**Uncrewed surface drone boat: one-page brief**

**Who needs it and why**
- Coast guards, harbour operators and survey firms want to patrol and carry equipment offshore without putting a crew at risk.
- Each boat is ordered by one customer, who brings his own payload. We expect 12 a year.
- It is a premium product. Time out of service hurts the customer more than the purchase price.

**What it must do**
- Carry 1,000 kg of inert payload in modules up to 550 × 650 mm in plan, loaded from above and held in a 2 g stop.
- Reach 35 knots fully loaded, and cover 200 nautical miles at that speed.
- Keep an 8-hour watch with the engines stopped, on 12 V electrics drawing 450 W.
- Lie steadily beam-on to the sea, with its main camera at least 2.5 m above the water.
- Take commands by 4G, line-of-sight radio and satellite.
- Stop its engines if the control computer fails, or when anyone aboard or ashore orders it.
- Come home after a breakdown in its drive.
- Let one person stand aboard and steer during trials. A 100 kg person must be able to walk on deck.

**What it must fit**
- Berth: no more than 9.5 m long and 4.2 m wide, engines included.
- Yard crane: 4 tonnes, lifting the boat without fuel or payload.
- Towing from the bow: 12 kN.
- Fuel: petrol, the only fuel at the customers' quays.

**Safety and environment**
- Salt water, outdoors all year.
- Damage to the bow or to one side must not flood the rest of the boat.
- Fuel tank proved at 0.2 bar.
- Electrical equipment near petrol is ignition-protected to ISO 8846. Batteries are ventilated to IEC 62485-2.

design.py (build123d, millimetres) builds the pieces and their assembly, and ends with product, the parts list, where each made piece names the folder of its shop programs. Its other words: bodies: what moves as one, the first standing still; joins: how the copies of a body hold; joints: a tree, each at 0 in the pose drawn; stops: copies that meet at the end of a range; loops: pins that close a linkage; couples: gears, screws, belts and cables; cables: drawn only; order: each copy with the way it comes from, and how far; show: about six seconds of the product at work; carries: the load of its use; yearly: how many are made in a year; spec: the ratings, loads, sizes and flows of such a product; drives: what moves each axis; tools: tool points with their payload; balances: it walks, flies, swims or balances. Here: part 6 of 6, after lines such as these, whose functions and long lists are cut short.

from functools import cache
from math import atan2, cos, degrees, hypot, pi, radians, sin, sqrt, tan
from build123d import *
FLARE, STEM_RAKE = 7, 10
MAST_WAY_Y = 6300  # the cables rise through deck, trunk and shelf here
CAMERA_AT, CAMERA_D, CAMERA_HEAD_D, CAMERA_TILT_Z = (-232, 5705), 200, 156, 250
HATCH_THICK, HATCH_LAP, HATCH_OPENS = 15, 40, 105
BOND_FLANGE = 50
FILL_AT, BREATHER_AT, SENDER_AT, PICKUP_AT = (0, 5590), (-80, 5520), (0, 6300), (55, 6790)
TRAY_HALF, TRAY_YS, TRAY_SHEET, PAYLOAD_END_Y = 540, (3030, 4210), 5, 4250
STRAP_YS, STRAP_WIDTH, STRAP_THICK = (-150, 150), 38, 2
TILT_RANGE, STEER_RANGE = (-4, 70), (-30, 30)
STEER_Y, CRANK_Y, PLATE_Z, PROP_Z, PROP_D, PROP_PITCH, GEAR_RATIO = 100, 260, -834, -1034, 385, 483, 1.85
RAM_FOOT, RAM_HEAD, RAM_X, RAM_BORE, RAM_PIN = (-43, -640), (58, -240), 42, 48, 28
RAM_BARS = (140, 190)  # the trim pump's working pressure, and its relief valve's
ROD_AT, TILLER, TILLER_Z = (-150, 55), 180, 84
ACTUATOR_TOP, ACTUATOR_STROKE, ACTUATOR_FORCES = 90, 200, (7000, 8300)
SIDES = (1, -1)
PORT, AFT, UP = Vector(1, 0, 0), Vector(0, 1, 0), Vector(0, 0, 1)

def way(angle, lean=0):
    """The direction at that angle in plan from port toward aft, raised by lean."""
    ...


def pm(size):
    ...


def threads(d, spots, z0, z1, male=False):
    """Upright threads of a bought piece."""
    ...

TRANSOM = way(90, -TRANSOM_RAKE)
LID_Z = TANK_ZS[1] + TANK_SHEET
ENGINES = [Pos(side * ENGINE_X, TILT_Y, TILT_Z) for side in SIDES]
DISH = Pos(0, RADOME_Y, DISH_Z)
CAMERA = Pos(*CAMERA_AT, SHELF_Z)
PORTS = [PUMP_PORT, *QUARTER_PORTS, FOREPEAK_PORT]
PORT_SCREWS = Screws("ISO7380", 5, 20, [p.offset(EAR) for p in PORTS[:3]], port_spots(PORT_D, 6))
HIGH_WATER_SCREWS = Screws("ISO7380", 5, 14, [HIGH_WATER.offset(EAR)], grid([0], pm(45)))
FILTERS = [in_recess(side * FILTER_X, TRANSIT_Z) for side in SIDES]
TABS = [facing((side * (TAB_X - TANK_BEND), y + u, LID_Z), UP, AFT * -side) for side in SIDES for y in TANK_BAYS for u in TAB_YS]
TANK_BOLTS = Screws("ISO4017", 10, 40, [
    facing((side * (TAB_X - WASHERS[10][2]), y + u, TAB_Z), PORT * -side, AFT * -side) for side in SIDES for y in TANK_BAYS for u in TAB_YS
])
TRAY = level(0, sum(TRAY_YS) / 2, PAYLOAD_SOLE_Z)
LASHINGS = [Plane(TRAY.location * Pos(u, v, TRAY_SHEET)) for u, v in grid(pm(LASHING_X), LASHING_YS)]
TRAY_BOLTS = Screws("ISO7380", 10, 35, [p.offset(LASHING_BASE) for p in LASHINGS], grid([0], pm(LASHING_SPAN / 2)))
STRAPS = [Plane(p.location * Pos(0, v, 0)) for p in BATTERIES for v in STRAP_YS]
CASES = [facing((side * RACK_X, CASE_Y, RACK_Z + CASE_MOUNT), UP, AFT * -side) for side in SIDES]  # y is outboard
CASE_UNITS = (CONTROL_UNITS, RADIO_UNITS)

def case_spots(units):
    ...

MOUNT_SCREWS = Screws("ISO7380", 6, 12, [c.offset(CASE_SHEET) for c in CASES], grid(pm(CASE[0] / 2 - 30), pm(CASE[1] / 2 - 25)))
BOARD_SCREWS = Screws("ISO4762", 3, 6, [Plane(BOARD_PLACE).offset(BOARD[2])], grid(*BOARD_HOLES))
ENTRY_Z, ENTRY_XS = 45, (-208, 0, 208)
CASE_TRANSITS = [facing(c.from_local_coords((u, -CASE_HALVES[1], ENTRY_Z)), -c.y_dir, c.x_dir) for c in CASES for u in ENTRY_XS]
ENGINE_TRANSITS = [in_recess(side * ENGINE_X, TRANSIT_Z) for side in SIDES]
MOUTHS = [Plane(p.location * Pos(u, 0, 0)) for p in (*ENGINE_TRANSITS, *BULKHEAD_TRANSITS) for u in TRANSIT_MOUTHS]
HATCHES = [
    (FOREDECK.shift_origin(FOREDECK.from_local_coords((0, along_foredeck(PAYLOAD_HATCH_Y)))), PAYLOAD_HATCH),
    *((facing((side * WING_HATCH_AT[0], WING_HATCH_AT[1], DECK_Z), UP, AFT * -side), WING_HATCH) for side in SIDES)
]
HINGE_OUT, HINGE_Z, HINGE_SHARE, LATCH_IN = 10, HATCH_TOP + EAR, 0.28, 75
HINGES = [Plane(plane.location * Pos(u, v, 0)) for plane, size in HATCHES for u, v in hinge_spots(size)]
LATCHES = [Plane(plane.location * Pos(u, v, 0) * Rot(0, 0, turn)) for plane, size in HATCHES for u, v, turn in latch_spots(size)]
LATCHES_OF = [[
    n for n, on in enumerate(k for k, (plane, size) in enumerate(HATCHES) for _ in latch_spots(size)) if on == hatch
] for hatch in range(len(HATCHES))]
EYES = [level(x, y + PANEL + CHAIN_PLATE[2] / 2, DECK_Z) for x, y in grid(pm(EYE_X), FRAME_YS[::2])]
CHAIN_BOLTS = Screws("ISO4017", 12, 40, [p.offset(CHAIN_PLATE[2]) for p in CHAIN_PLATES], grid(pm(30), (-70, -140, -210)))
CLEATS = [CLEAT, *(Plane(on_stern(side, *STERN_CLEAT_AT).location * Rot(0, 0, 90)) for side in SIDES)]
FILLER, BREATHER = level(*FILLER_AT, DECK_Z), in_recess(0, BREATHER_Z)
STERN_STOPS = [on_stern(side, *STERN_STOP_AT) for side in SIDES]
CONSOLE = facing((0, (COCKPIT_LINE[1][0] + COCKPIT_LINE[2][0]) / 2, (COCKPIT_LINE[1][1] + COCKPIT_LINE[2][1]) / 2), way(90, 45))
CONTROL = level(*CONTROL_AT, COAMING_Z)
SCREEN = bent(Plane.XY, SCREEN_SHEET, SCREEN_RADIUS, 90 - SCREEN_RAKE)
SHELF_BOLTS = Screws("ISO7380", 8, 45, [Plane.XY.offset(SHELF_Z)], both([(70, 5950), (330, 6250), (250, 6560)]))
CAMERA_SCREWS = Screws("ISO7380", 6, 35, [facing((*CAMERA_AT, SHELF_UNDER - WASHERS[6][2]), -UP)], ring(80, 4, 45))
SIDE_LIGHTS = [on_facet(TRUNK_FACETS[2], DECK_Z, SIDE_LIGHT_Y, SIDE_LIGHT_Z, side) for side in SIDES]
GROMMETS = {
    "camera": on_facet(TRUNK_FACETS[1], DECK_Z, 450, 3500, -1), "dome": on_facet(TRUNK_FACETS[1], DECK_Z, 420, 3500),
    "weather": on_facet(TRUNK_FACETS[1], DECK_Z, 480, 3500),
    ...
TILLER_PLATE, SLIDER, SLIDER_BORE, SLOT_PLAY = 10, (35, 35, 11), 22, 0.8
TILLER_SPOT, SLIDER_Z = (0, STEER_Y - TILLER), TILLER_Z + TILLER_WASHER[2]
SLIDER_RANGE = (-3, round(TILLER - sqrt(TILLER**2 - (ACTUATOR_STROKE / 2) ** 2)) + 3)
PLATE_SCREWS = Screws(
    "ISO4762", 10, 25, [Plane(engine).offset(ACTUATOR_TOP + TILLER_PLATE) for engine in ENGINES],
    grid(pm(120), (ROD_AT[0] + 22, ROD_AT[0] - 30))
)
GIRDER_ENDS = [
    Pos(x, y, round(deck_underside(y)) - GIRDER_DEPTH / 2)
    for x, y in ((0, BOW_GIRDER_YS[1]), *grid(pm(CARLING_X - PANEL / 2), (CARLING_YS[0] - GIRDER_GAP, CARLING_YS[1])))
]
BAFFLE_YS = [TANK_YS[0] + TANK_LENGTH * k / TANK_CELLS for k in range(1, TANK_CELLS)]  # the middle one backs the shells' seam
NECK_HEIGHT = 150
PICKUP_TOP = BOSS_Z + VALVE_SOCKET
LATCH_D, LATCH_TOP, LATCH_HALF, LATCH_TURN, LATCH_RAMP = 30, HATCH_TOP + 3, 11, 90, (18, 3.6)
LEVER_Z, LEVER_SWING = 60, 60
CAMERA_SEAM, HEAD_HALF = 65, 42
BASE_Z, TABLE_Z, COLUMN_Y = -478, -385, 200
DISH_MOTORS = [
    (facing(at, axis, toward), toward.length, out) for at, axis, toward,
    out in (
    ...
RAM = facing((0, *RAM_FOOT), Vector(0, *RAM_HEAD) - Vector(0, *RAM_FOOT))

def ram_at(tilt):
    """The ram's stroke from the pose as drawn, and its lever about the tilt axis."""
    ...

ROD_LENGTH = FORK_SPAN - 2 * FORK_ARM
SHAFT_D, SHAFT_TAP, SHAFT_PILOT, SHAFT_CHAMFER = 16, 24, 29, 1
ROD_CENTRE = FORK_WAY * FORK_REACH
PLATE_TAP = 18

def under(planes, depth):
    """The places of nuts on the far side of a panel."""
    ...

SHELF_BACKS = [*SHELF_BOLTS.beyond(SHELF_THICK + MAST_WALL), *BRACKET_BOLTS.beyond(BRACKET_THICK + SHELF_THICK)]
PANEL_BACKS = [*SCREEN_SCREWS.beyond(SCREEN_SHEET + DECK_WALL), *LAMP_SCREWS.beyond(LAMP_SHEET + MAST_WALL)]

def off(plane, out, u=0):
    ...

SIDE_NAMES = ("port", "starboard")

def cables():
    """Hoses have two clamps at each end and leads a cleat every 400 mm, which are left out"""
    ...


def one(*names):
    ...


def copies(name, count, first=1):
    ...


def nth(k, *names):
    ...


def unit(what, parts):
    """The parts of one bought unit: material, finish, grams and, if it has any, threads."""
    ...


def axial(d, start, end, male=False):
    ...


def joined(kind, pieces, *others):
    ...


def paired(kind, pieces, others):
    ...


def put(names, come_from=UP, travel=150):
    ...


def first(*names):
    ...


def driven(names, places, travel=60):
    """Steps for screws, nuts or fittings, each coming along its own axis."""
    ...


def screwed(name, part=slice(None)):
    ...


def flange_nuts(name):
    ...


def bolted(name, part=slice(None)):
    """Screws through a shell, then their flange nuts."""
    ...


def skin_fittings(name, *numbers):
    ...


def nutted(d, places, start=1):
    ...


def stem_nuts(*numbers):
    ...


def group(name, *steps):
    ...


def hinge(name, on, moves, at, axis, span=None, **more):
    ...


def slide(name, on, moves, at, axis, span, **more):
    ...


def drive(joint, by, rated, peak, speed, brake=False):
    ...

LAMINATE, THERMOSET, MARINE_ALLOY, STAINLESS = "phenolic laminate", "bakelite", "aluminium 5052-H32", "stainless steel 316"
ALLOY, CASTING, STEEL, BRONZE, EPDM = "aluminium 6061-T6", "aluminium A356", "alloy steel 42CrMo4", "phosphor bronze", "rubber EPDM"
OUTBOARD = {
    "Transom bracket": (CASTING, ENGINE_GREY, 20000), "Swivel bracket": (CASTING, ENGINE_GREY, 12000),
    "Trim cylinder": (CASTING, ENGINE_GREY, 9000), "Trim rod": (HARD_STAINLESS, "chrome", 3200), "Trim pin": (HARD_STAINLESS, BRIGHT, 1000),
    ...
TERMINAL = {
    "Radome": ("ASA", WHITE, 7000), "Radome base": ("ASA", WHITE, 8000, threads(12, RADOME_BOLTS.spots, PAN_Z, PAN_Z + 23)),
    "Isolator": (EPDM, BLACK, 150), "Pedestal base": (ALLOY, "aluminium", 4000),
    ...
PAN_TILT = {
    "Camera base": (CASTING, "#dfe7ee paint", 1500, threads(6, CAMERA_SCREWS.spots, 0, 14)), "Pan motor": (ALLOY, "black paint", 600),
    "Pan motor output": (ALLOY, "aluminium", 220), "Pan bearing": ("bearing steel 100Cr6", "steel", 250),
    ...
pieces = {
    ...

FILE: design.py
    **unit("electric steering actuator 12 V 7 kN, 8.3 kN peak, 200 stroke, ball screw, clutch brake, encoders", {
        "Steering actuator rod": (STAINLESS, "chrome", 1500, [
            axial(10, ROD_CENTRE + PORT * (s * ROD_LENGTH / 2), ROD_CENTRE + PORT * (s * (ROD_LENGTH / 2 - SHAFT_TAP))) for s in SIDES
        ]),
        "Steering actuator": (
            ALLOY, "black paint", 7500, threads(PLATE_SCREWS.d, PLATE_SCREWS.spots, ACTUATOR_TOP, ACTUATOR_TOP - PLATE_TAP)
        )}),
}

bodies = {
    "hull": one("Centre hull"),
    "azimuth": [*one("Turntable", "Counterweight", "Cross-level belt 5M"), "Dish motor with encoder-2", *copies("Cross-level bearing", 2)],
    "cross-level": [*one("Cross-level beam", "Elevation belt 5M"), "Dish motor with encoder-3"],
    "elevation": one("Elevation frame", "Reflector", "Feed horn", "Transceiver", "Pedestal controller"),
    "camera pan": one("Pan motor output", "Camera yoke", "Camera driver", "Tilt motor", "Tilt bearing"),
    "camera head": one("Tilt motor output", "Camera head", "Camera window", "Zoom camera"),
    "helm wheel": one("Helm wheel"),
    "control lever": one("Engine control lever"),
}
joints = [
    hinge("dish azimuth", "hull", "azimuth", DISH.position + UP * TABLE_Z, UP),
    hinge("dish cross-level", "azimuth", "cross-level", DISH.position + AFT * COLUMN_Y, AFT, (-25, 25)),
    hinge("dish elevation", "cross-level", "elevation", DISH.position, -PORT, (-15, 110)),
    hinge("camera pan", "hull", "camera pan", CAMERA.position + UP * CAMERA_SEAM, UP),
    hinge("camera tilt", "camera pan", "camera head", CAMERA.position + UP * CAMERA_TILT_Z, -PORT, (-20, 90)),
    hinge("helm", "hull", "helm wheel", off(CONSOLE, 120), CONSOLE.z_dir, holds_by=one("Helm unit", "Helm wheel")),
    hinge(
        "throttle", "hull", "control lever", off(CONTROL, LEVER_Z), PORT, (-LEVER_SWING, LEVER_SWING),
        holds_by=one("Engine control head", "Engine control lever")
    ),
]
drives = [
    drive("camera pan", one("Pan motor", "Pan motor output"), 1, 2, 100),
    drive("camera tilt", one("Tilt motor", "Tilt motor output"), 0.5, 1, 60)
]
stops = [{"joint": "throttle", "at": end, "between": one("Engine control lever", "Engine control head")} for end in pm(LEVER_SWING)]
loops, couples = [], []

for k, (axis, on, wheel, torque, speed) in enumerate((
    ("Azimuth", "hull", "Turntable", 2, 45), ("Cross-level", "azimuth", "Cross-level beam", 1.2, 30),
    ("Elevation", "cross-level", "Elevation frame", 1.2, 30)
)):
    rotor, face, pulley = f"{axis.lower()} rotor", DISH_MOTORS[k][0], f"{axis} motor pulley-1"
    bodies[rotor] = [pulley]
    joints.append(hinge(rotor, on, rotor, DISH.position + face.origin, face.z_dir))
    couples.append({"follows": rotor, "drive": f"dish {axis.lower()}", "between": [pulley, f"{wheel}-1"], "belt": f"{axis} belt 5M-1"})
    drives.append(drive(f"dish {axis.lower()}", [f"Dish motor with encoder-{k + 1}", pulley], torque, 2.5 * torque, speed))

# at full lock, where the lever is shortest
STEERING_TORQUES = [round(force * TILLER / 1000 * cos(radians(STEER_RANGE[1])), -1) for force in ACTUATOR_FORCES]
# with the engine down, from the area of both pistons
TILT_TORQUES = [round(bar / 10 * 2 * pi * (RAM_BORE / 2) ** 2 * ram_at(0)[1] / 1000, -2) for bar in RAM_BARS]
RAM_STROKE = [round(ram_at(tilt)[0] + spare, 1) for tilt, spare in zip(TILT_RANGE, (-0.3, 0.3))]
for k, side in enumerate(SIDE_NAMES):
    point = lambda y, z: ENGINES[k].position + Vector(0, y, z)
    swivel, engine, crank, propeller, ram, piston, actuator, slider = (f"{side} {link}" for link in (
        "swivel", "engine", "crankshaft", "propeller", "ram", "ram rod", "actuator", "slider"
    ))
    tiller = list(point(TILLER_SPOT[1], ACTUATOR_TOP + TILLER_PLATE / 2))
    bodies |= {
        swivel: [
            *nth(k, "Swivel bracket", "Steering shaft", "Steering actuator rod", "Fork pin"), *copies("Fork spacer", 2, 2 * k + 1),
            *copies("Steering fork", 2, 2 * k + 1), *copies("Fork bolt, thread lock", 4, 4 * k + 1)
        ],
        engine: [
            *nth(
                k, "Steering yoke", "Engine leg", "Gearcase", "Engine pan", "Engine cowl", "Powerhead", "Tiller bush",
                "Tiller bolt, thread lock"
            ),
            *copies("Tiller washer", 2, 2 * k + 1), *copies("Taper roller bearing", 2, 2 * k + 1), *copies("Lip seal", 2, 2 * k + 1)
        ],
        crank: nth(k, "Crankshaft"),
        propeller: [*nth(k, "Propeller shaft"), f"{side.title()} propeller-1"],
        ram: nth(k, "Trim cylinder"),
        piston: nth(k, "Trim rod"),
        actuator: [*nth(k, "Steering actuator", "Tiller plate"), *copies("Tiller plate screw, thread lock", 4, 4 * k + 1)],
        slider: nth(k, "Tiller slider"),
    }
    joints += [
        hinge(f"{side} tilt", "hull", swivel, point(0, 0), PORT, TILT_RANGE),
        hinge(f"{side} steering", swivel, engine, point(STEER_Y, 0), UP, STEER_RANGE),
        hinge(propeller, engine, propeller, point(480, PROP_Z), AFT),
        hinge(crank, engine, crank, point(CRANK_Y, 400), UP),
        hinge(ram, "hull", ram, point(*RAM_FOOT), PORT),
        # Check valves hold the ram, and a clutch brake holds the actuator
        slide(f"{side} ram stroke", ram, piston, point(*RAM_HEAD), RAM.z_dir, RAM_STROKE, holds_by=nth(k, "Trim cylinder", "Trim rod")),
        slide(
            f"{side} actuator stroke", swivel, actuator, point(*ROD_AT), PORT, pm(-ACTUATOR_STROKE / 2),
            holds_by=nth(k, "Steering actuator rod", "Steering actuator")
        ),
        slide(slider, actuator, slider, tiller, AFT, SLIDER_RANGE),
    ]
    loops += [
        {"between": [piston, swivel], "at": list(point(*RAM_HEAD)), "axis": list(PORT)},
        {"between": [slider, engine], "at": tiller, "axis": list(UP)}
    ]
    # The dog clutch is drawn in forward gear
    couples.append({
        "follows": crank, "drive": propeller, "ratio": GEAR_RATIO * SIDES[k], "between": nth(k, "Crankshaft", "Propeller shaft"),
        "unit": True
    })
    drives += [
        # The pump trims the engine out against its thrust, and check valves hold it
        drive(f"{side} tilt", nth(k, "Trim cylinder", "Trim rod"), *TILT_TORQUES, 4, True),
        drive(f"{side} steering", nth(k, "Steering actuator rod", "Steering actuator"), *STEERING_TORQUES, 18, True),
        drive(propeller, nth(k, "Powerhead", "Crankshaft"), 570, 650, 18000),
    ]

HATCH_COPIES = ["Payload hatch-1", *copies("Wing hatch", 2)]
for k, name in enumerate(("payload hatch", "port hatch", "starboard hatch")):
    plane, hinges, latches = HINGES[2 * k], copies("Hinge leaf", 2, 2 * k + 1), {f"latch {n + 1}": n for n in LATCHES_OF[k]}
    bodies[name] = [
        HATCH_COPIES[k], *(copy for n in LATCHES_OF[k] for copy in nth(n, "Latch body", "Latch nut")), *hinges,
        *copies("Leaf screw", 4, 4 * k + 1), *flange_nuts("Leaf screw")[4 * k : 4 * k + 4]
    ]
    joints.append(hinge(
        name, "hull", name, off(plane, HINGE_Z), -plane.x_dir, (0, HATCH_OPENS), after=dict.fromkeys(latches, LATCH_TURN),
        holds_by=nth(2 * k, "Hinge foot", "Hinge leaf")
    ))
    stops.append({"joint": name, "at": HATCH_OPENS, "between": nth(2 * k, "Hinge leaf", "Hinge foot")})
    for latch, n in latches.items():
        bodies[latch] = nth(n, "Latch spindle", "Latch cam", "Cam washer", "Cam screw, thread lock")
        joints.append(hinge(
            latch, name, latch, LATCHES[n].origin, LATCHES[n].z_dir, (0, LATCH_TURN), holds_by=nth(n, "Latch body", "Latch spindle")
        ))

HULL, DECK = "Centre hull-1", "Deck-1"
SIDE_HULLS, CASE_COPIES = one("Port side hull", "Starboard side hull"), one("Control case", "Radio case")
BULKHEADS = one("Collision bulkhead", "Bow bulkhead", "Payload bulkhead", "Tank bulkhead", "Cradle bulkhead", "Aft bulkhead")
RUNS = ("Inner", "Outer")
PAYLOAD_WEBS = [c for run in RUNS for c in copies(f"{run} payload stringer", 2)]
TANK_WEBS = [[c for run in RUNS for c in copies(f"{run} tank stringer", 2, 2 * k + 1)] for k in (0, 1)]
AFT_WEBS = [c for run in RUNS for c in copies(f"{run} aft stringer", 2)]
WEBS = [
    *one("Bow keelson", "Payload keelson"), *copies("Bow stringer", 2), *PAYLOAD_WEBS, *TANK_WEBS[0], *TANK_WEBS[1], *AFT_WEBS,
    *copies("Tank bearer", 4)
]
FRAMES = [*copies("Wing bulkhead", 2), *copies("Wing frame", 4)]
BONDS = [*copies("Wing bulkhead bond", 2), *copies("Wing frame bond", 4), *one("Bow bulkhead bond", "Payload frame bond")]
CLAMPS, SEAM_FLANGES, FOAMS = (one(f"Port {name}", f"Starboard {name}") for name in ("sheer clamp", "seam flange", "buoyancy foam"))
GIRDER_BONDS, EYE_BONDS = copies("Girder bond", GIRDER_ENDS), copies("Eye plate bond", EYES)
CLEAT_BACKINGS, ROUND_INSERTS = copies("Cleat backing plate", CLEATS), copies("Round transit insert", MOUTHS)
TRAY_NUTS, EYE_BACKINGS, FOOT_PLATES = copies("Nut plate", TRAY_BOLTS), copies("Eye backing plate", 4), copies("Engine backing plate", 4)
BAFFLES, CARLINGS, RACK_WEBS = copies("Tank baffle", BAFFLE_YS), copies("Hatch carling", 2), copies("Rack web", 4)
HATCH_SEALS = ["Payload hatch seal-1", *copies("Wing hatch seal", 2)]
CASE_PARTS = [[f"{name}-{k + 1 if name == 'Terminal rail' else 1}" for name in units] for k, units in enumerate(CASE_UNITS)]

joins = [
    # Laminate is bonded with structural adhesive, filleted and taped
    *joined("glue", [*SIDE_HULLS, DECK, *BULKHEADS, *WEBS, "Transom core-1", *one("Port rail", "Starboard rail", "Nose rail")], HULL),
    *joined("glue", ["Transom core-1", "Splash well-1", *AFT_WEBS, *FOOT_PLATES], "Transom core-2"),
    *joined("glue", one("Bow keelson"), *BULKHEADS[:2]), *joined("glue", copies("Bow stringer", 2), *BULKHEADS[1:3]),
    *joined("glue", one("Payload keelson"), BULKHEADS[2], "Payload sole-1"),
    *joined("glue", PAYLOAD_WEBS, *BULKHEADS[2:4], "Payload sole-1"), *joined("glue", TANK_WEBS[0], *BULKHEADS[3:5], "Forward sole-1"),
    *joined("glue", TANK_WEBS[1], *BULKHEADS[4:], "Aft sole-1"),
    *joined("glue", [*copies("Tank bearer", 2), "Forward sole-1"], BULKHEADS[3]),
    *joined("glue", [*copies("Tank bearer", 2, 3), "Aft sole-1"], BULKHEADS[5]),
    *joined("glue", RACK_WEBS, "Aft sole-1"), *paired("glue", RACK_WEBS, SIDE_HULLS * 2),
    *(
        join for under_it in (RACK_WEBS[:2], RACK_WEBS[2:], FRAMES[2:4], FRAMES[4:])
        for join in paired("glue", copies("Equipment rack", 2), under_it)
    ),
    [BULKHEADS[2], "Payload frame-1", "glue"], *paired("glue", GIRDER_BONDS, ["Bow girder-1", *sorted(CARLINGS * 2)]),
    *paired("glue", GIRDER_BONDS, [BULKHEADS[1], "Payload frame-1", FRAMES[0], "Payload frame-1", FRAMES[1]]),
    # A side hull's foot laps 76 mm onto the hull's rim and the sheer clamp; the deck laps 58 mm or more onto its seam flange
    *joined("glue", CLAMPS, HULL, *BULKHEADS[3:]), *paired("glue", CLAMPS, SIDE_HULLS), *joined("glue", SIDE_HULLS, "Splash well-1"),
    *paired("glue", SEAM_FLANGES, SIDE_HULLS), *paired("glue", EYE_BONDS, EYE_BACKINGS),
    *paired("glue", copies("Drain plug", 2), BULKHEADS), *joined("glue", copies("Duct tee", 2), "Aft sole-1"),
    *paired("glue", copies("Tank pad", 4), copies("Tank bearer", 4)), *paired("glue", copies("Conduit seal", 2), copies("Conduit", 2)),
    *joined("glue", copies("Scupper", 2), "Transom core-1"),

    *joined("glue", AFT_WEBS, BULKHEADS[5], "Splash well-1"), *paired("glue", copies("Conduit", 2), FRAMES),
    *joined("glue", copies("Conduit", 2), "Payload frame-1"),
    *paired("glue", FRAMES, SIDE_HULLS * 3), *paired("glue", FRAMES, [b for b in BULKHEADS[3:] for _ in SIDES]),
    *paired("glue", FRAMES[::2], FRAMES[1::2]),
    *paired("glue", FOAMS, SIDE_HULLS),
    *joined("glue", [
        *SIDE_HULLS, *BONDS, *one("Collision bulkhead", "Splash well", "Cockpit", "Fore non-slip panel", "Aft non-slip panel"),
        *HATCH_SEALS, *EYE_BONDS, *CLEAT_BACKINGS, *one("Mast backing ring", "Radome seal", "Bow girder"), *CARLINGS, *SEAM_FLANGES
    ], DECK),
    *paired("glue", BONDS, [*FRAMES, *one("Bow bulkhead", "Payload frame")]),
    *joined("glue", TRAY_NUTS, "Payload sole-1"),
    ["Windscreen pane-1", "Windscreen frame-1", "glue"],  # an elastic glazing bead, drawn without its thickness
    # TIG welds
    ["Tank shell-1", "Tank shell-2", "weld"], *paired("weld", copies("Tank end", 2), copies("Tank shell", 2)),
    *joined("weld", BAFFLES[:3], "Tank shell-1"), *joined("weld", BAFFLES[2:], "Tank shell-2"),
    *joined("weld", [
        *copies("Tank shell", 2), *copies("Tank end", 2), *copies("Tank tab", TABS), *one("Fill neck", "Breather neck"),
        *copies("Pickup boss", 2), *BAFFLES
    ], "Tank top-1"),
    *paired("weld", copies("Lifting eye", 4), copies("Eye base", 4)), *paired("weld", copies("Case rim", 2), CASE_COPIES),
    *paired("weld", copies("Chain plate", 4), EYE_BACKINGS),
    *paired("crimp", copies("Anti-siphon valve", 2), copies("Fuel pickup", 2)),  # swaged; the swage is left out
    *paired("clamp", copies("Terminal fuse", 4), copies("Battery", 4)),
    # Each strap is buckled round a battery, its box and the sole; the buckle is left out
    *paired("tie", copies("Battery strap", STRAPS), [battery for battery in copies("Battery", 4) for _ in STRAP_YS]),
    *joined("tie", copies("Battery strap", STRAPS), "Payload sole-1"),
    *joined("press", copies("Standoff", BOARD_SCREWS), CASE_COPIES[0]),  # self-clinching, drawn without their knurl
    *paired("glue", copies("Cable transit", CASE_TRANSITS), [case for case in CASE_COPIES for _ in ENTRY_XS]),
    *paired("glue", copies("Case seal", 2), copies("Case lid", 2)),
]


def case_steps(k):
    count = [len(case_spots(units)) for units in CASE_UNITS]
    transits = [copy for name in ("Cable transit", "Cable transit insert") for copy in copies(name, ENTRY_XS, k * len(ENTRY_XS) + 1)]
    steps = [first(CASE_COPIES[k]), put(nth(k, "Case rim"), UP, 20), put(transits, -CASES[k].y_dir, 50)]
    if k == 0:
        steps += [put(copies("Standoff", BOARD_SCREWS), -UP, 30), put(one("Stop board"), UP, 200), *screwed("Board screw, thread lock")]
    return group(
        f"case {k + 1}", *steps, put(CASE_PARTS[k], UP, 200),
        *screwed("Unit screw, thread lock", slice(k * count[0], count[0] + k * count[1]))
    )


def engine_steps(k):
    port, starboard = (f"Steering fork-{2 * k + n}" for n in (1, 2))
    spacers = [put([f"Fork spacer-{2 * k + n + 1}"], PORT * side, 50) for n, side in enumerate(SIDES)]
    parts = [
        f"{name}-{k + 1}" for name in list(OUTBOARD)[:-4]
    ] + copies("Taper roller bearing", 2, 2 * k + 1) + copies("Lip seal", 2, 2 * k + 1) + [f"{SIDE_NAMES[k].title()} propeller-1"]
    actuator = group(
        f"actuator {k + 1}", first(*nth(k, "Steering actuator rod", "Steering actuator")), put(nth(k, "Tiller plate"), UP, 30),
        *screwed("Tiller plate screw, thread lock", slice(4 * k, 4 * k + 4))
    )
    return group(
        f"engine {k + 1}", first(*parts), put(nth(k, "Steering shaft"), PORT, 420), *spacers, put([f"Tiller washer-{2 * k + 1}"], UP, 15),
        actuator, put([f"@actuator {k + 1}"], -AFT, 200),
        put([port], PORT, 320), put(nth(k, "Fork pin"), -PORT, 300), put([starboard], -PORT, 320),
        *screwed("Fork bolt, thread lock", slice(4 * k, 4 * k + 4)),
        put(nth(k, "Tiller bush"), UP, 20), put(nth(k, "Tiller slider"), UP, 20), put([f"Tiller washer-{2 * k + 2}"], UP, 15),
        *screwed("Tiller bolt, thread lock", slice(k, k + 1)),
    )


def port_step(n):
    return put(nth(n, "Inspection port ring", "Inspection port lid"), PORTS[n].z_dir, 60)


def port_steps(n):
    count = len(PORT_SCREWS.spots)
    return [port_step(n), *bolted("Inspection port screw", slice(n * count, (n + 1) * count))]


def hatch_steps(k):
    """A hatch gets its latches and hinges on the bench. A wing hatch goes on last, and is slid inboard so that its cams pass under the deck."""
    plane, own, screws = HATCHES[k][0], lambda *names: [copy for n in LATCHES_OF[k] for copy in nth(n, *names)], slice(4 * k, 4 * k + 4)
    cams = [put(own(name), -plane.z_dir, 25) for name in ("Latch cam", "Cam washer", "Cam screw, thread lock")]
    bench = [
        first(HATCH_COPIES[k]), put(own("Latch body", "Latch spindle"), plane.z_dir, 60), put(own("Latch nut"), -plane.z_dir, 30),
        put([*copies("Hinge foot", 2, 2 * k + 1), *copies("Hinge leaf", 2, 2 * k + 1)], plane.z_dir), *bolted("Leaf screw", screws)
    ]
    if k == 0:
        return [group("hatch 1", *bench), put(["@hatch 1"], plane.z_dir), *bolted("Hinge screw", screws), *cams]
    hung = {"put": [f"@hatch {k + 1}"], "path": [[23 * SIDES[k - 1], 0, 0], [0, 0, 150]]}
    return [group(f"hatch {k + 1}", *bench, *cams), hung, *bolted("Hinge screw", screws)]


order = [
    first(HULL), put(["Transom core-1"], -TRANSOM, 60), put(["Transom core-2"], -TRANSOM, 60), put(FOOT_PLATES, -TRANSOM, 60),
    group("collision bulkhead", first(BULKHEADS[0]), port_step(3), *bolted("Forepeak port screw"), put(["Drain plug-1"], AFT, 80)),
    put(["@collision bulkhead"], UP, 850), {"put": WEBS[:1], "path": [[0, 2 * BOND_FLANGE, 0], [0, 0, 850]]},
    group(
        "bow bulkhead", first(BULKHEADS[1]), put(one("Manhole ring", "Manhole lid"), AFT, 60), *bolted("Manhole screw"),
        put(["Drain plug-2"], AFT, 40)
    ),
    put(["@bow bulkhead"], UP, 850), put(BULKHEADS[2:], UP, 850), put(WEBS[1:], UP, 850), put(copies("Tank pad", 4), UP, 800),
    *(put([clamp], way(90 - 90 * side, 90 - FLARE), 150) for clamp, side in zip(CLAMPS, SIDES)), put(copies("Scupper", 2), TRANSOM, 80),
    put([*copies("Bilge pump", 3), "High-water switch-1"], UP, 850), *screwed("Pump screw, nylon patch"),
    put(copies("High-water switch screw, nylon patch", HIGH_WATER_SCREWS), AFT, 80),
    group("payload sole", first("Payload sole-1"), put(TRAY_NUTS, -UP, 20)), put(["@payload sole"], UP, 900),
    put(one("Payload tray"), UP, 900), put(copies("Lashing eye", LASHINGS), UP, 500), *screwed("Tray bolt, thread lock"),
    put(copies("Battery box", 4), UP, 900), *screwed("Battery box screw, thread lock"), put(copies("Battery", 4), UP, 900),
    {"put": copies("Battery strap", STRAPS), "in_place": "tied"}, put(copies("Terminal fuse", 4), UP, 700),
    put(one("Battery switch panel"), UP, 400), *screwed("Panel screw, nylon patch", slice(2)),
    group(
        "tank", first("Tank shell-1"), put(["Tank shell-2"], AFT), *(put([BAFFLES[k]], UP, 600) for k in (2, 1, 3, 0, 4)),
        put(copies("Tank end", 2), UP, 600), put(one("Tank top")),
        put([*copies("Tank tab", TABS), *copies("Pickup boss", 2), *one("Fill neck", "Breather neck")]),
        *(step for k in (0, 1) for step in (
            group(f"pickup {k + 1}", first(*nth(k, "Anti-siphon valve")), put(nth(k, "Fuel pickup"), -UP, 30)),
            put([f"@pickup {k + 1}"], UP, 650)
        )),
        put(one("Sender gasket")), put(one("Fuel level sensor"), UP, 650), *screwed("Sender screw, thread lock"),
    ),
    put(["@tank"], UP, 1200), *driven(copies("Tank washer", TABS), TANK_BOLTS.places, 30), *screwed("Tank bolt"),
    put(copies("Tank shim", TABS), UP, 60), *driven(copies("Tank washer", TABS, len(TABS) + 1), TANK_BOLTS.beyond(0), 30),
    *driven(copies("Tank nut", TABS), TANK_BOLTS.beyond(0), 30),
    put(one("Forward sole", "Aft sole"), UP, 600), put([*one("Vapour detector", "Gas detector"), *copies("Duct tee", 2)], UP, 650),
    group("well", first("Splash well-1"), *port_steps(0)), put(["@well"], UP, 400),
    put(copies("Washer M12", 4), -TRANSOM, 30), *screwed("Engine bolt"),
    group("port side hull", first(SIDE_HULLS[0]), *skin_fittings("Drain fitting", 0, 2)), put(["@port side hull"], UP, 800),
    group("starboard side hull", first(SIDE_HULLS[1]), *skin_fittings("Drain fitting", 1), *skin_fittings("Skin fitting", 0)),
    put(["@starboard side hull"], UP, 800),
    put([*FRAMES[::2], "Payload frame-1"], UP, 600), put(FRAMES[1::2], UP, 1400), put(RACK_WEBS, UP, 1200),
    put(copies("Equipment rack", 2), UP, 1200), put(copies("Conduit", 2), -AFT, 2500), put(copies("Conduit seal", 2), AFT, 50),
    {"put": SEAM_FLANGES, "in_place": "poured"},
    put([*copies("Bulkhead transit", 2), *ROUND_INSERTS[len(MOUTHS) // 2 :]], -AFT, 60), *screwed("Bulkhead transit screw, thread lock"),
    *(step for k in range(4) for step in (
        group(f"chain plate {k + 1}", first(EYE_BACKINGS[k]), put(nth(k, "Chain plate"), -UP)), put([f"@chain plate {k + 1}"], UP, 300)
    )),
    *screwed("Chain plate bolt"), *(put(copies(f"Chain plate {part}", CHAIN_BOLTS), -AFT, 25) for part in ("washer", "nut")),
    put([*one("Fuse block", "Contactor panel", "Blower controller"), *copies("Rubber mount", MOUNT_SCREWS)], UP, 700),
    *screwed("Panel screw, nylon patch", slice(2, None)), *screwed("Blower controller screw, nylon patch"),
    case_steps(0), put(["@case 1"], UP, 700), case_steps(1), put(["@case 2"], UP, 700), *screwed("Mount screw, thread lock"),
    put(copies("Steering connection box", 2), UP, 500), *screwed("Connection box screw, nylon patch"),
    group(  # the deck is dressed on trestles, where every nut is in reach
        "deck", first(DECK), put([*one("Mast backing ring", "Bow girder"), *CARLINGS], -UP, 200),
        put(["Gas detector-2"], PORT, 40), *driven(CLEAT_BACKINGS, under(CLEATS, 0), 40), *port_steps(1), *port_steps(2),
        put([*copies("Engine transit", 2), *ROUND_INSERTS[: len(MOUTHS) // 2]], ENGINE_TRANSITS[0].z_dir, 60), *bolted("Transit screw"),
        *driven(copies("Fuel filter", 2), FILTERS, 120), *bolted("Filter screw"),
        *skin_fittings("Skin fitting", 1, 2), *skin_fittings("Drain fitting", 5),
        *driven(copies("Emergency stop button", 2, 2), STERN_STOPS), *stem_nuts(14, 15),
        put(one("Radome seal"), UP, 500),
        put([
            f"{name}-{n + 1}" for name in TERMINAL
            for n in range({"Isolator": 4, "Azimuth bearing": 2, "Cross-level bearing": 2, "Dish motor with encoder": 3}.get(name, 1))
        ], UP, 700),
        put(copies("Washer M12", 4, 13), -UP, 40), *screwed("Radome bolt, nylon patch"),
        put(one("Fore non-slip panel"), UP, 1300), put(one("Aft non-slip panel"), UP, 900), put(one("Bow cleat")),
        *driven(copies("Stern cleat", 2), CLEATS[1:]), *screwed("Cleat screw, thread lock"),
        put([*copies("Vent with blower", 2), *copies("Battery vent", 2), *one("Deck filler")], UP, 300), *bolted("Vent screw"),
        *bolted("Filler screw", slice(3)),
        put(HATCH_SEALS), *hatch_steps(0),
    ),
    *({"put": bonds, "in_place": "poured"} for bonds in (BONDS[::2], BONDS[1::2], EYE_BONDS)), put(["@deck"], UP, 1300),
    {"put": [*GIRDER_BONDS, *FOAMS], "in_place": "poured"},  # through the hatches, the manhole and the quarter ports
    put(one("Port rail"), PORT), put(one("Starboard rail"), -PORT), put(one("Nose rail"), -AFT),
    *(step for k in range(4) for step in (
        group(f"eye {k + 1}", first(f"Eye base-{k + 1}"), put(nth(k, "Lifting eye"))), put([f"@eye {k + 1}"])
    )),
    *screwed("Eye bolt, thread lock"), put(one("Tank breather"), BREATHER.z_dir, 120), *screwed("Filler screw", slice(3, None)),
    {"put": flange_nuts("Filler screw")[3:], "path": [list(BREATHER.z_dir * (MAST_WAY_Y - BREATHER.origin.Y)), [0, 0, 500]]},
    group(
        "cockpit", first("Cockpit-1"),
        put([*one("Helm unit", "Helm wheel", "Emergency stop button", "Lanyard switch", "Crew key switch")], CONSOLE.z_dir, 300),
        *screwed("Helm screw, thread lock"),
        put([*one("Engine control head", "Engine control lever"), *copies("Fairlead", 2)]), *stem_nuts(10, 11, 12, 13),
        *bolted("Fairlead screw"), *skin_fittings("Drain fitting", 3, 4),
        group("windscreen", first("Windscreen frame-1"), put(one("Windscreen pane"), -SCREEN.z_dir, 100)), put(["@windscreen"]),
        *screwed("Windscreen screw"), *nutted(6, PANEL_BACKS[:4]),
    ),
    put(["@cockpit"], UP, 1100),
    *(step for k in (0, 1) for step in (engine_steps(k), put([f"@engine {k + 1}"], TRANSOM, 400))),
    put(copies("Washer M12", 8, 5), TRANSOM, 25), put(copies("Engine nut", 4), TRANSOM, 25), *screwed("Lower engine bolt, thread lock"),
    group(
        "mast", first("Mast trunk-1"), *driven(copies("Grommet", 7), GROMMETS.values(), 30),
        *driven(one("Port side light", "Starboard side light"), SIDE_LIGHTS), *stem_nuts(8, 9), put(one("Mast shelf")),
        *screwed("Shelf bolt"), *nutted(8, SHELF_BACKS[: len(SHELF_BOLTS)]),
        put(one("Satellite compass", "Mast junction box")), *screwed("Shelf unit screw, nylon patch"),
        group(
            "cap", first("Mast cap-1"), *driven(copies("Grommet", 2, 8), list(GROMMETS.values())[7:], 30), put(one("Lamp bracket"), -AFT),
            *screwed("Lamp bracket screw"), *nutted(6, PANEL_BACKS[4:], 5),
            put(one("Lamp post")), *stem_nuts(6), put(one("Masthead lamp")), *stem_nuts(7),
            put(one("All-round lamp", "All-round lamp lens")),
        ),
        put(["@cap"]), *screwed("Cap screw, thread lock"), put(one("Port antenna bracket", "Starboard antenna bracket")),
        *screwed("Bracket bolt"), *nutted(8, SHELF_BACKS[len(SHELF_BOLTS) :], len(SHELF_BOLTS) + 1),
        put(one(*PAN_TILT), UP, 400), put(copies("Washer M6", CAMERA_SCREWS, len(PANEL_BACKS) + 1), -UP, 25),
        *screwed("Camera screw, thread lock"), put(one("Dome camera", "Dome camera window", "Weather sensor"), UP, 400),
        put(one(*(
            f"{side} {kind} {part}" for side in ("Port", "Starboard") for kind in ("tube", "whip") for part in ("mount", "antenna")
        ))),
        *stem_nuts(*range(6)),
    ),
    put(["@mast"], UP, 500),
    *({"put": copies("Mast bolt, thread lock", 6, 6 * k + 1), "path": [[0, 0, 200], [side * 1500, 0, 0]]} for k, side in enumerate(SIDES)),
    # The cables are plugged in, then the cases are shut through the wing hatches
    *(step for k in (0, 1) for step in (
        group(f"lid {k + 1}", first(*nth(k, "Case lid")), put(nth(k, "Case seal"), -UP, 20)), put([f"@lid {k + 1}"], UP, 450)
    )),
    *screwed("Lid screw, thread lock"), *hatch_steps(1), *hatch_steps(2),
]


def both_engines(**moves):
    return {
        f"{side} {joint}": value * (SIDES[k] if joint == "propeller" else 1) for k, side in enumerate(SIDE_NAMES) for joint,
        value in moves.items()
    }


product = {
    "name": "Uncrewed surface boat (trimaran)",
    "yearly": 12,
    "balances": True,
    "pieces": pieces,
    "bodies": bodies,
    "joins": joins,
    "joints": joints,
    "loops": loops,
    "couples": couples,
    "stops": stops,
    "drives": drives,
    "tools": [{"on": "Payload tray-1", "at": list(off(TRAY, TRAY_SHEET)), "payload_kg": 1000}],
    "carries": [{"on": one("Payload tray"), "newtons": 9810}, {"on": copies("Tank shell", 2), "newtons": 7850}],
    # Supply rails
    #   Every circuit over 20 A in the hull is a red and a black single core, but for the starboard steering's feed and the actuators'
    #     leads; these and the other leads hold both cores. All is tinned, for 105 deg C.
    #   Each battery has a 300 A fuse on its plus pole, and a 70 mm2 pair (330 A) to the battery switch panel.
    #   12 V start, 200 Ah for each engine, 230 A cranking, charged by two 70 A alternators: own switch -> 70 mm2 pair -> its starter,
    #     ignition and trim relays -> 2 x 10 mm2 (80 A) to the trim pump, with its angle sender.
    #   12 V house, 2 x 200 Ah, 130 A at the peak: switch panel (250 A fuse) -> 70 mm2 pair -> fuse block -> control case (15 A), radio
    #     case (10 A) and blower controller (10 A) on 2 x 2.5 mm2, and the converter (40 A) on a 16 mm2 pair. The controller feeds each
    #     blower (4 A) on 2 x 1.5 mm2, and reports its current.
    #   12 V unswitched, four fused ways of the switch panel, 2 x 1.5 mm2: the three bilge pumps (5 A each), and the high-water switch,
    #     which closes the house switch so that the computer wakes and calls the shore.
    #   12 V drives, 60 A each at the peak. Port: fuse block (80 A) -> 35 mm2 pair (210 A); starboard: its start battery's switch (80 A)
    #     -> 2 x 10 mm2 (80 A). Each goes on through its own contactor -> 16 mm2 pair (120 A) to its steering connection box (60 A),
    #     whose 2 x 10 mm2 lead reaches the actuator with its encoders and clutch brake.
    #   24 V, 15 A, from the converter: modem; satellite terminal by the port conduit (coax by the starboard one), whose controller
    #     drives the three dish motors and reads their encoders; and, by 2 x 2.5 mm2 between the cases, the pan-tilt camera. The mast
    #     harness feeds cameras, compass, weather sensor and lamps from the junction box; the camera's driver works pan and tilt
    #     through the slip ring.
    #   Ethernet, 7 of the switch's 8 ports: computer; both cameras by the mast harness; and, by the fourfold Cat 5e lead between the
    #     cases, one cable each to satellite modem, 4G router, data radio and video encoder.
    #   CAN: engine gateway -> each engine's throttle and shift, each steering connection box, helm, control head, battery switches,
    #     fuel level sensor, blower controller and the three detectors. The computer runs the blowers for four minutes before a start
    #     and while a detector finds vapour, and allows no start unless both draw their current. On hydrogen it opens the isolators.
    #   Stop: three buttons, the lanyard and the radio's stop contact (2 x 1.5 mm2 between the cases) lie in series with the stop board's
    #     three relay coils, which its watchdog also cuts when the computer's heartbeat fails. Dropped, two relays ground the ignitions by
    #     the engine harnesses. The third opens both contactors' coils, so that the steering goes dead and its clutch brakes close, and
    #     the coils of the trim relays. Computer, cameras, blowers and all three links stay up. The crew key bridges the watchdog, never
    #     the loop.
    "cables": cables(),
    "order": order,
    "show": [
        {"move": {**both_engines(tilt=45), "camera tilt": 20}, "seconds": 1},
        {"move": {**both_engines(tilt=0, propeller=360), "dish azimuth": 60, "dish elevation": 45}, "seconds": 1},
        {"move": {
            **both_engines(steering=28, propeller=1440), "camera pan": -70, "dish azimuth": 120, "dish cross-level": 15
        }, "seconds": 1.5},
        {"move": {
            **both_engines(steering=-28, propeller=2880), "camera pan": 70, "camera tilt": -10, "dish azimuth": 0, "dish cross-level": -15
        }, "seconds": 1.8},
        {"move": {
            **both_engines(steering=0, tilt=6, propeller=3600), "camera pan": 0, "camera tilt": 0, "dish cross-level": 0
        }, "seconds": 1},
    ],
    "spec": {
        "size": [8600, 3700, None], "grams": 3200000, "volts": 12, "watts": 450, "run_hours": 8, "use": "boat, outdoor, wet, salt water",
        # The payload stopped at 2 g by four lashings at 45 degrees; a tow at half of the bow cleat's rating
        "loads": [
            *({"on": f"Lashing eye-{k}", "newtons": 7000, "way": list(way(-90, 45))} for k in (2, 3, 5, 6)),
            {"on": "Bow cleat-1", "newtons": 12000, "way": list(-AFT)},
        ],
        "flows": [{
            "of": "petrol", "bar": 0.2, "in": [*FILL_AT, LID_Z + NECK_HEIGHT - 10], "out": [*PICKUP_AT, PICKUP_TOP - 10], "bore": 6
        }],
    },
}
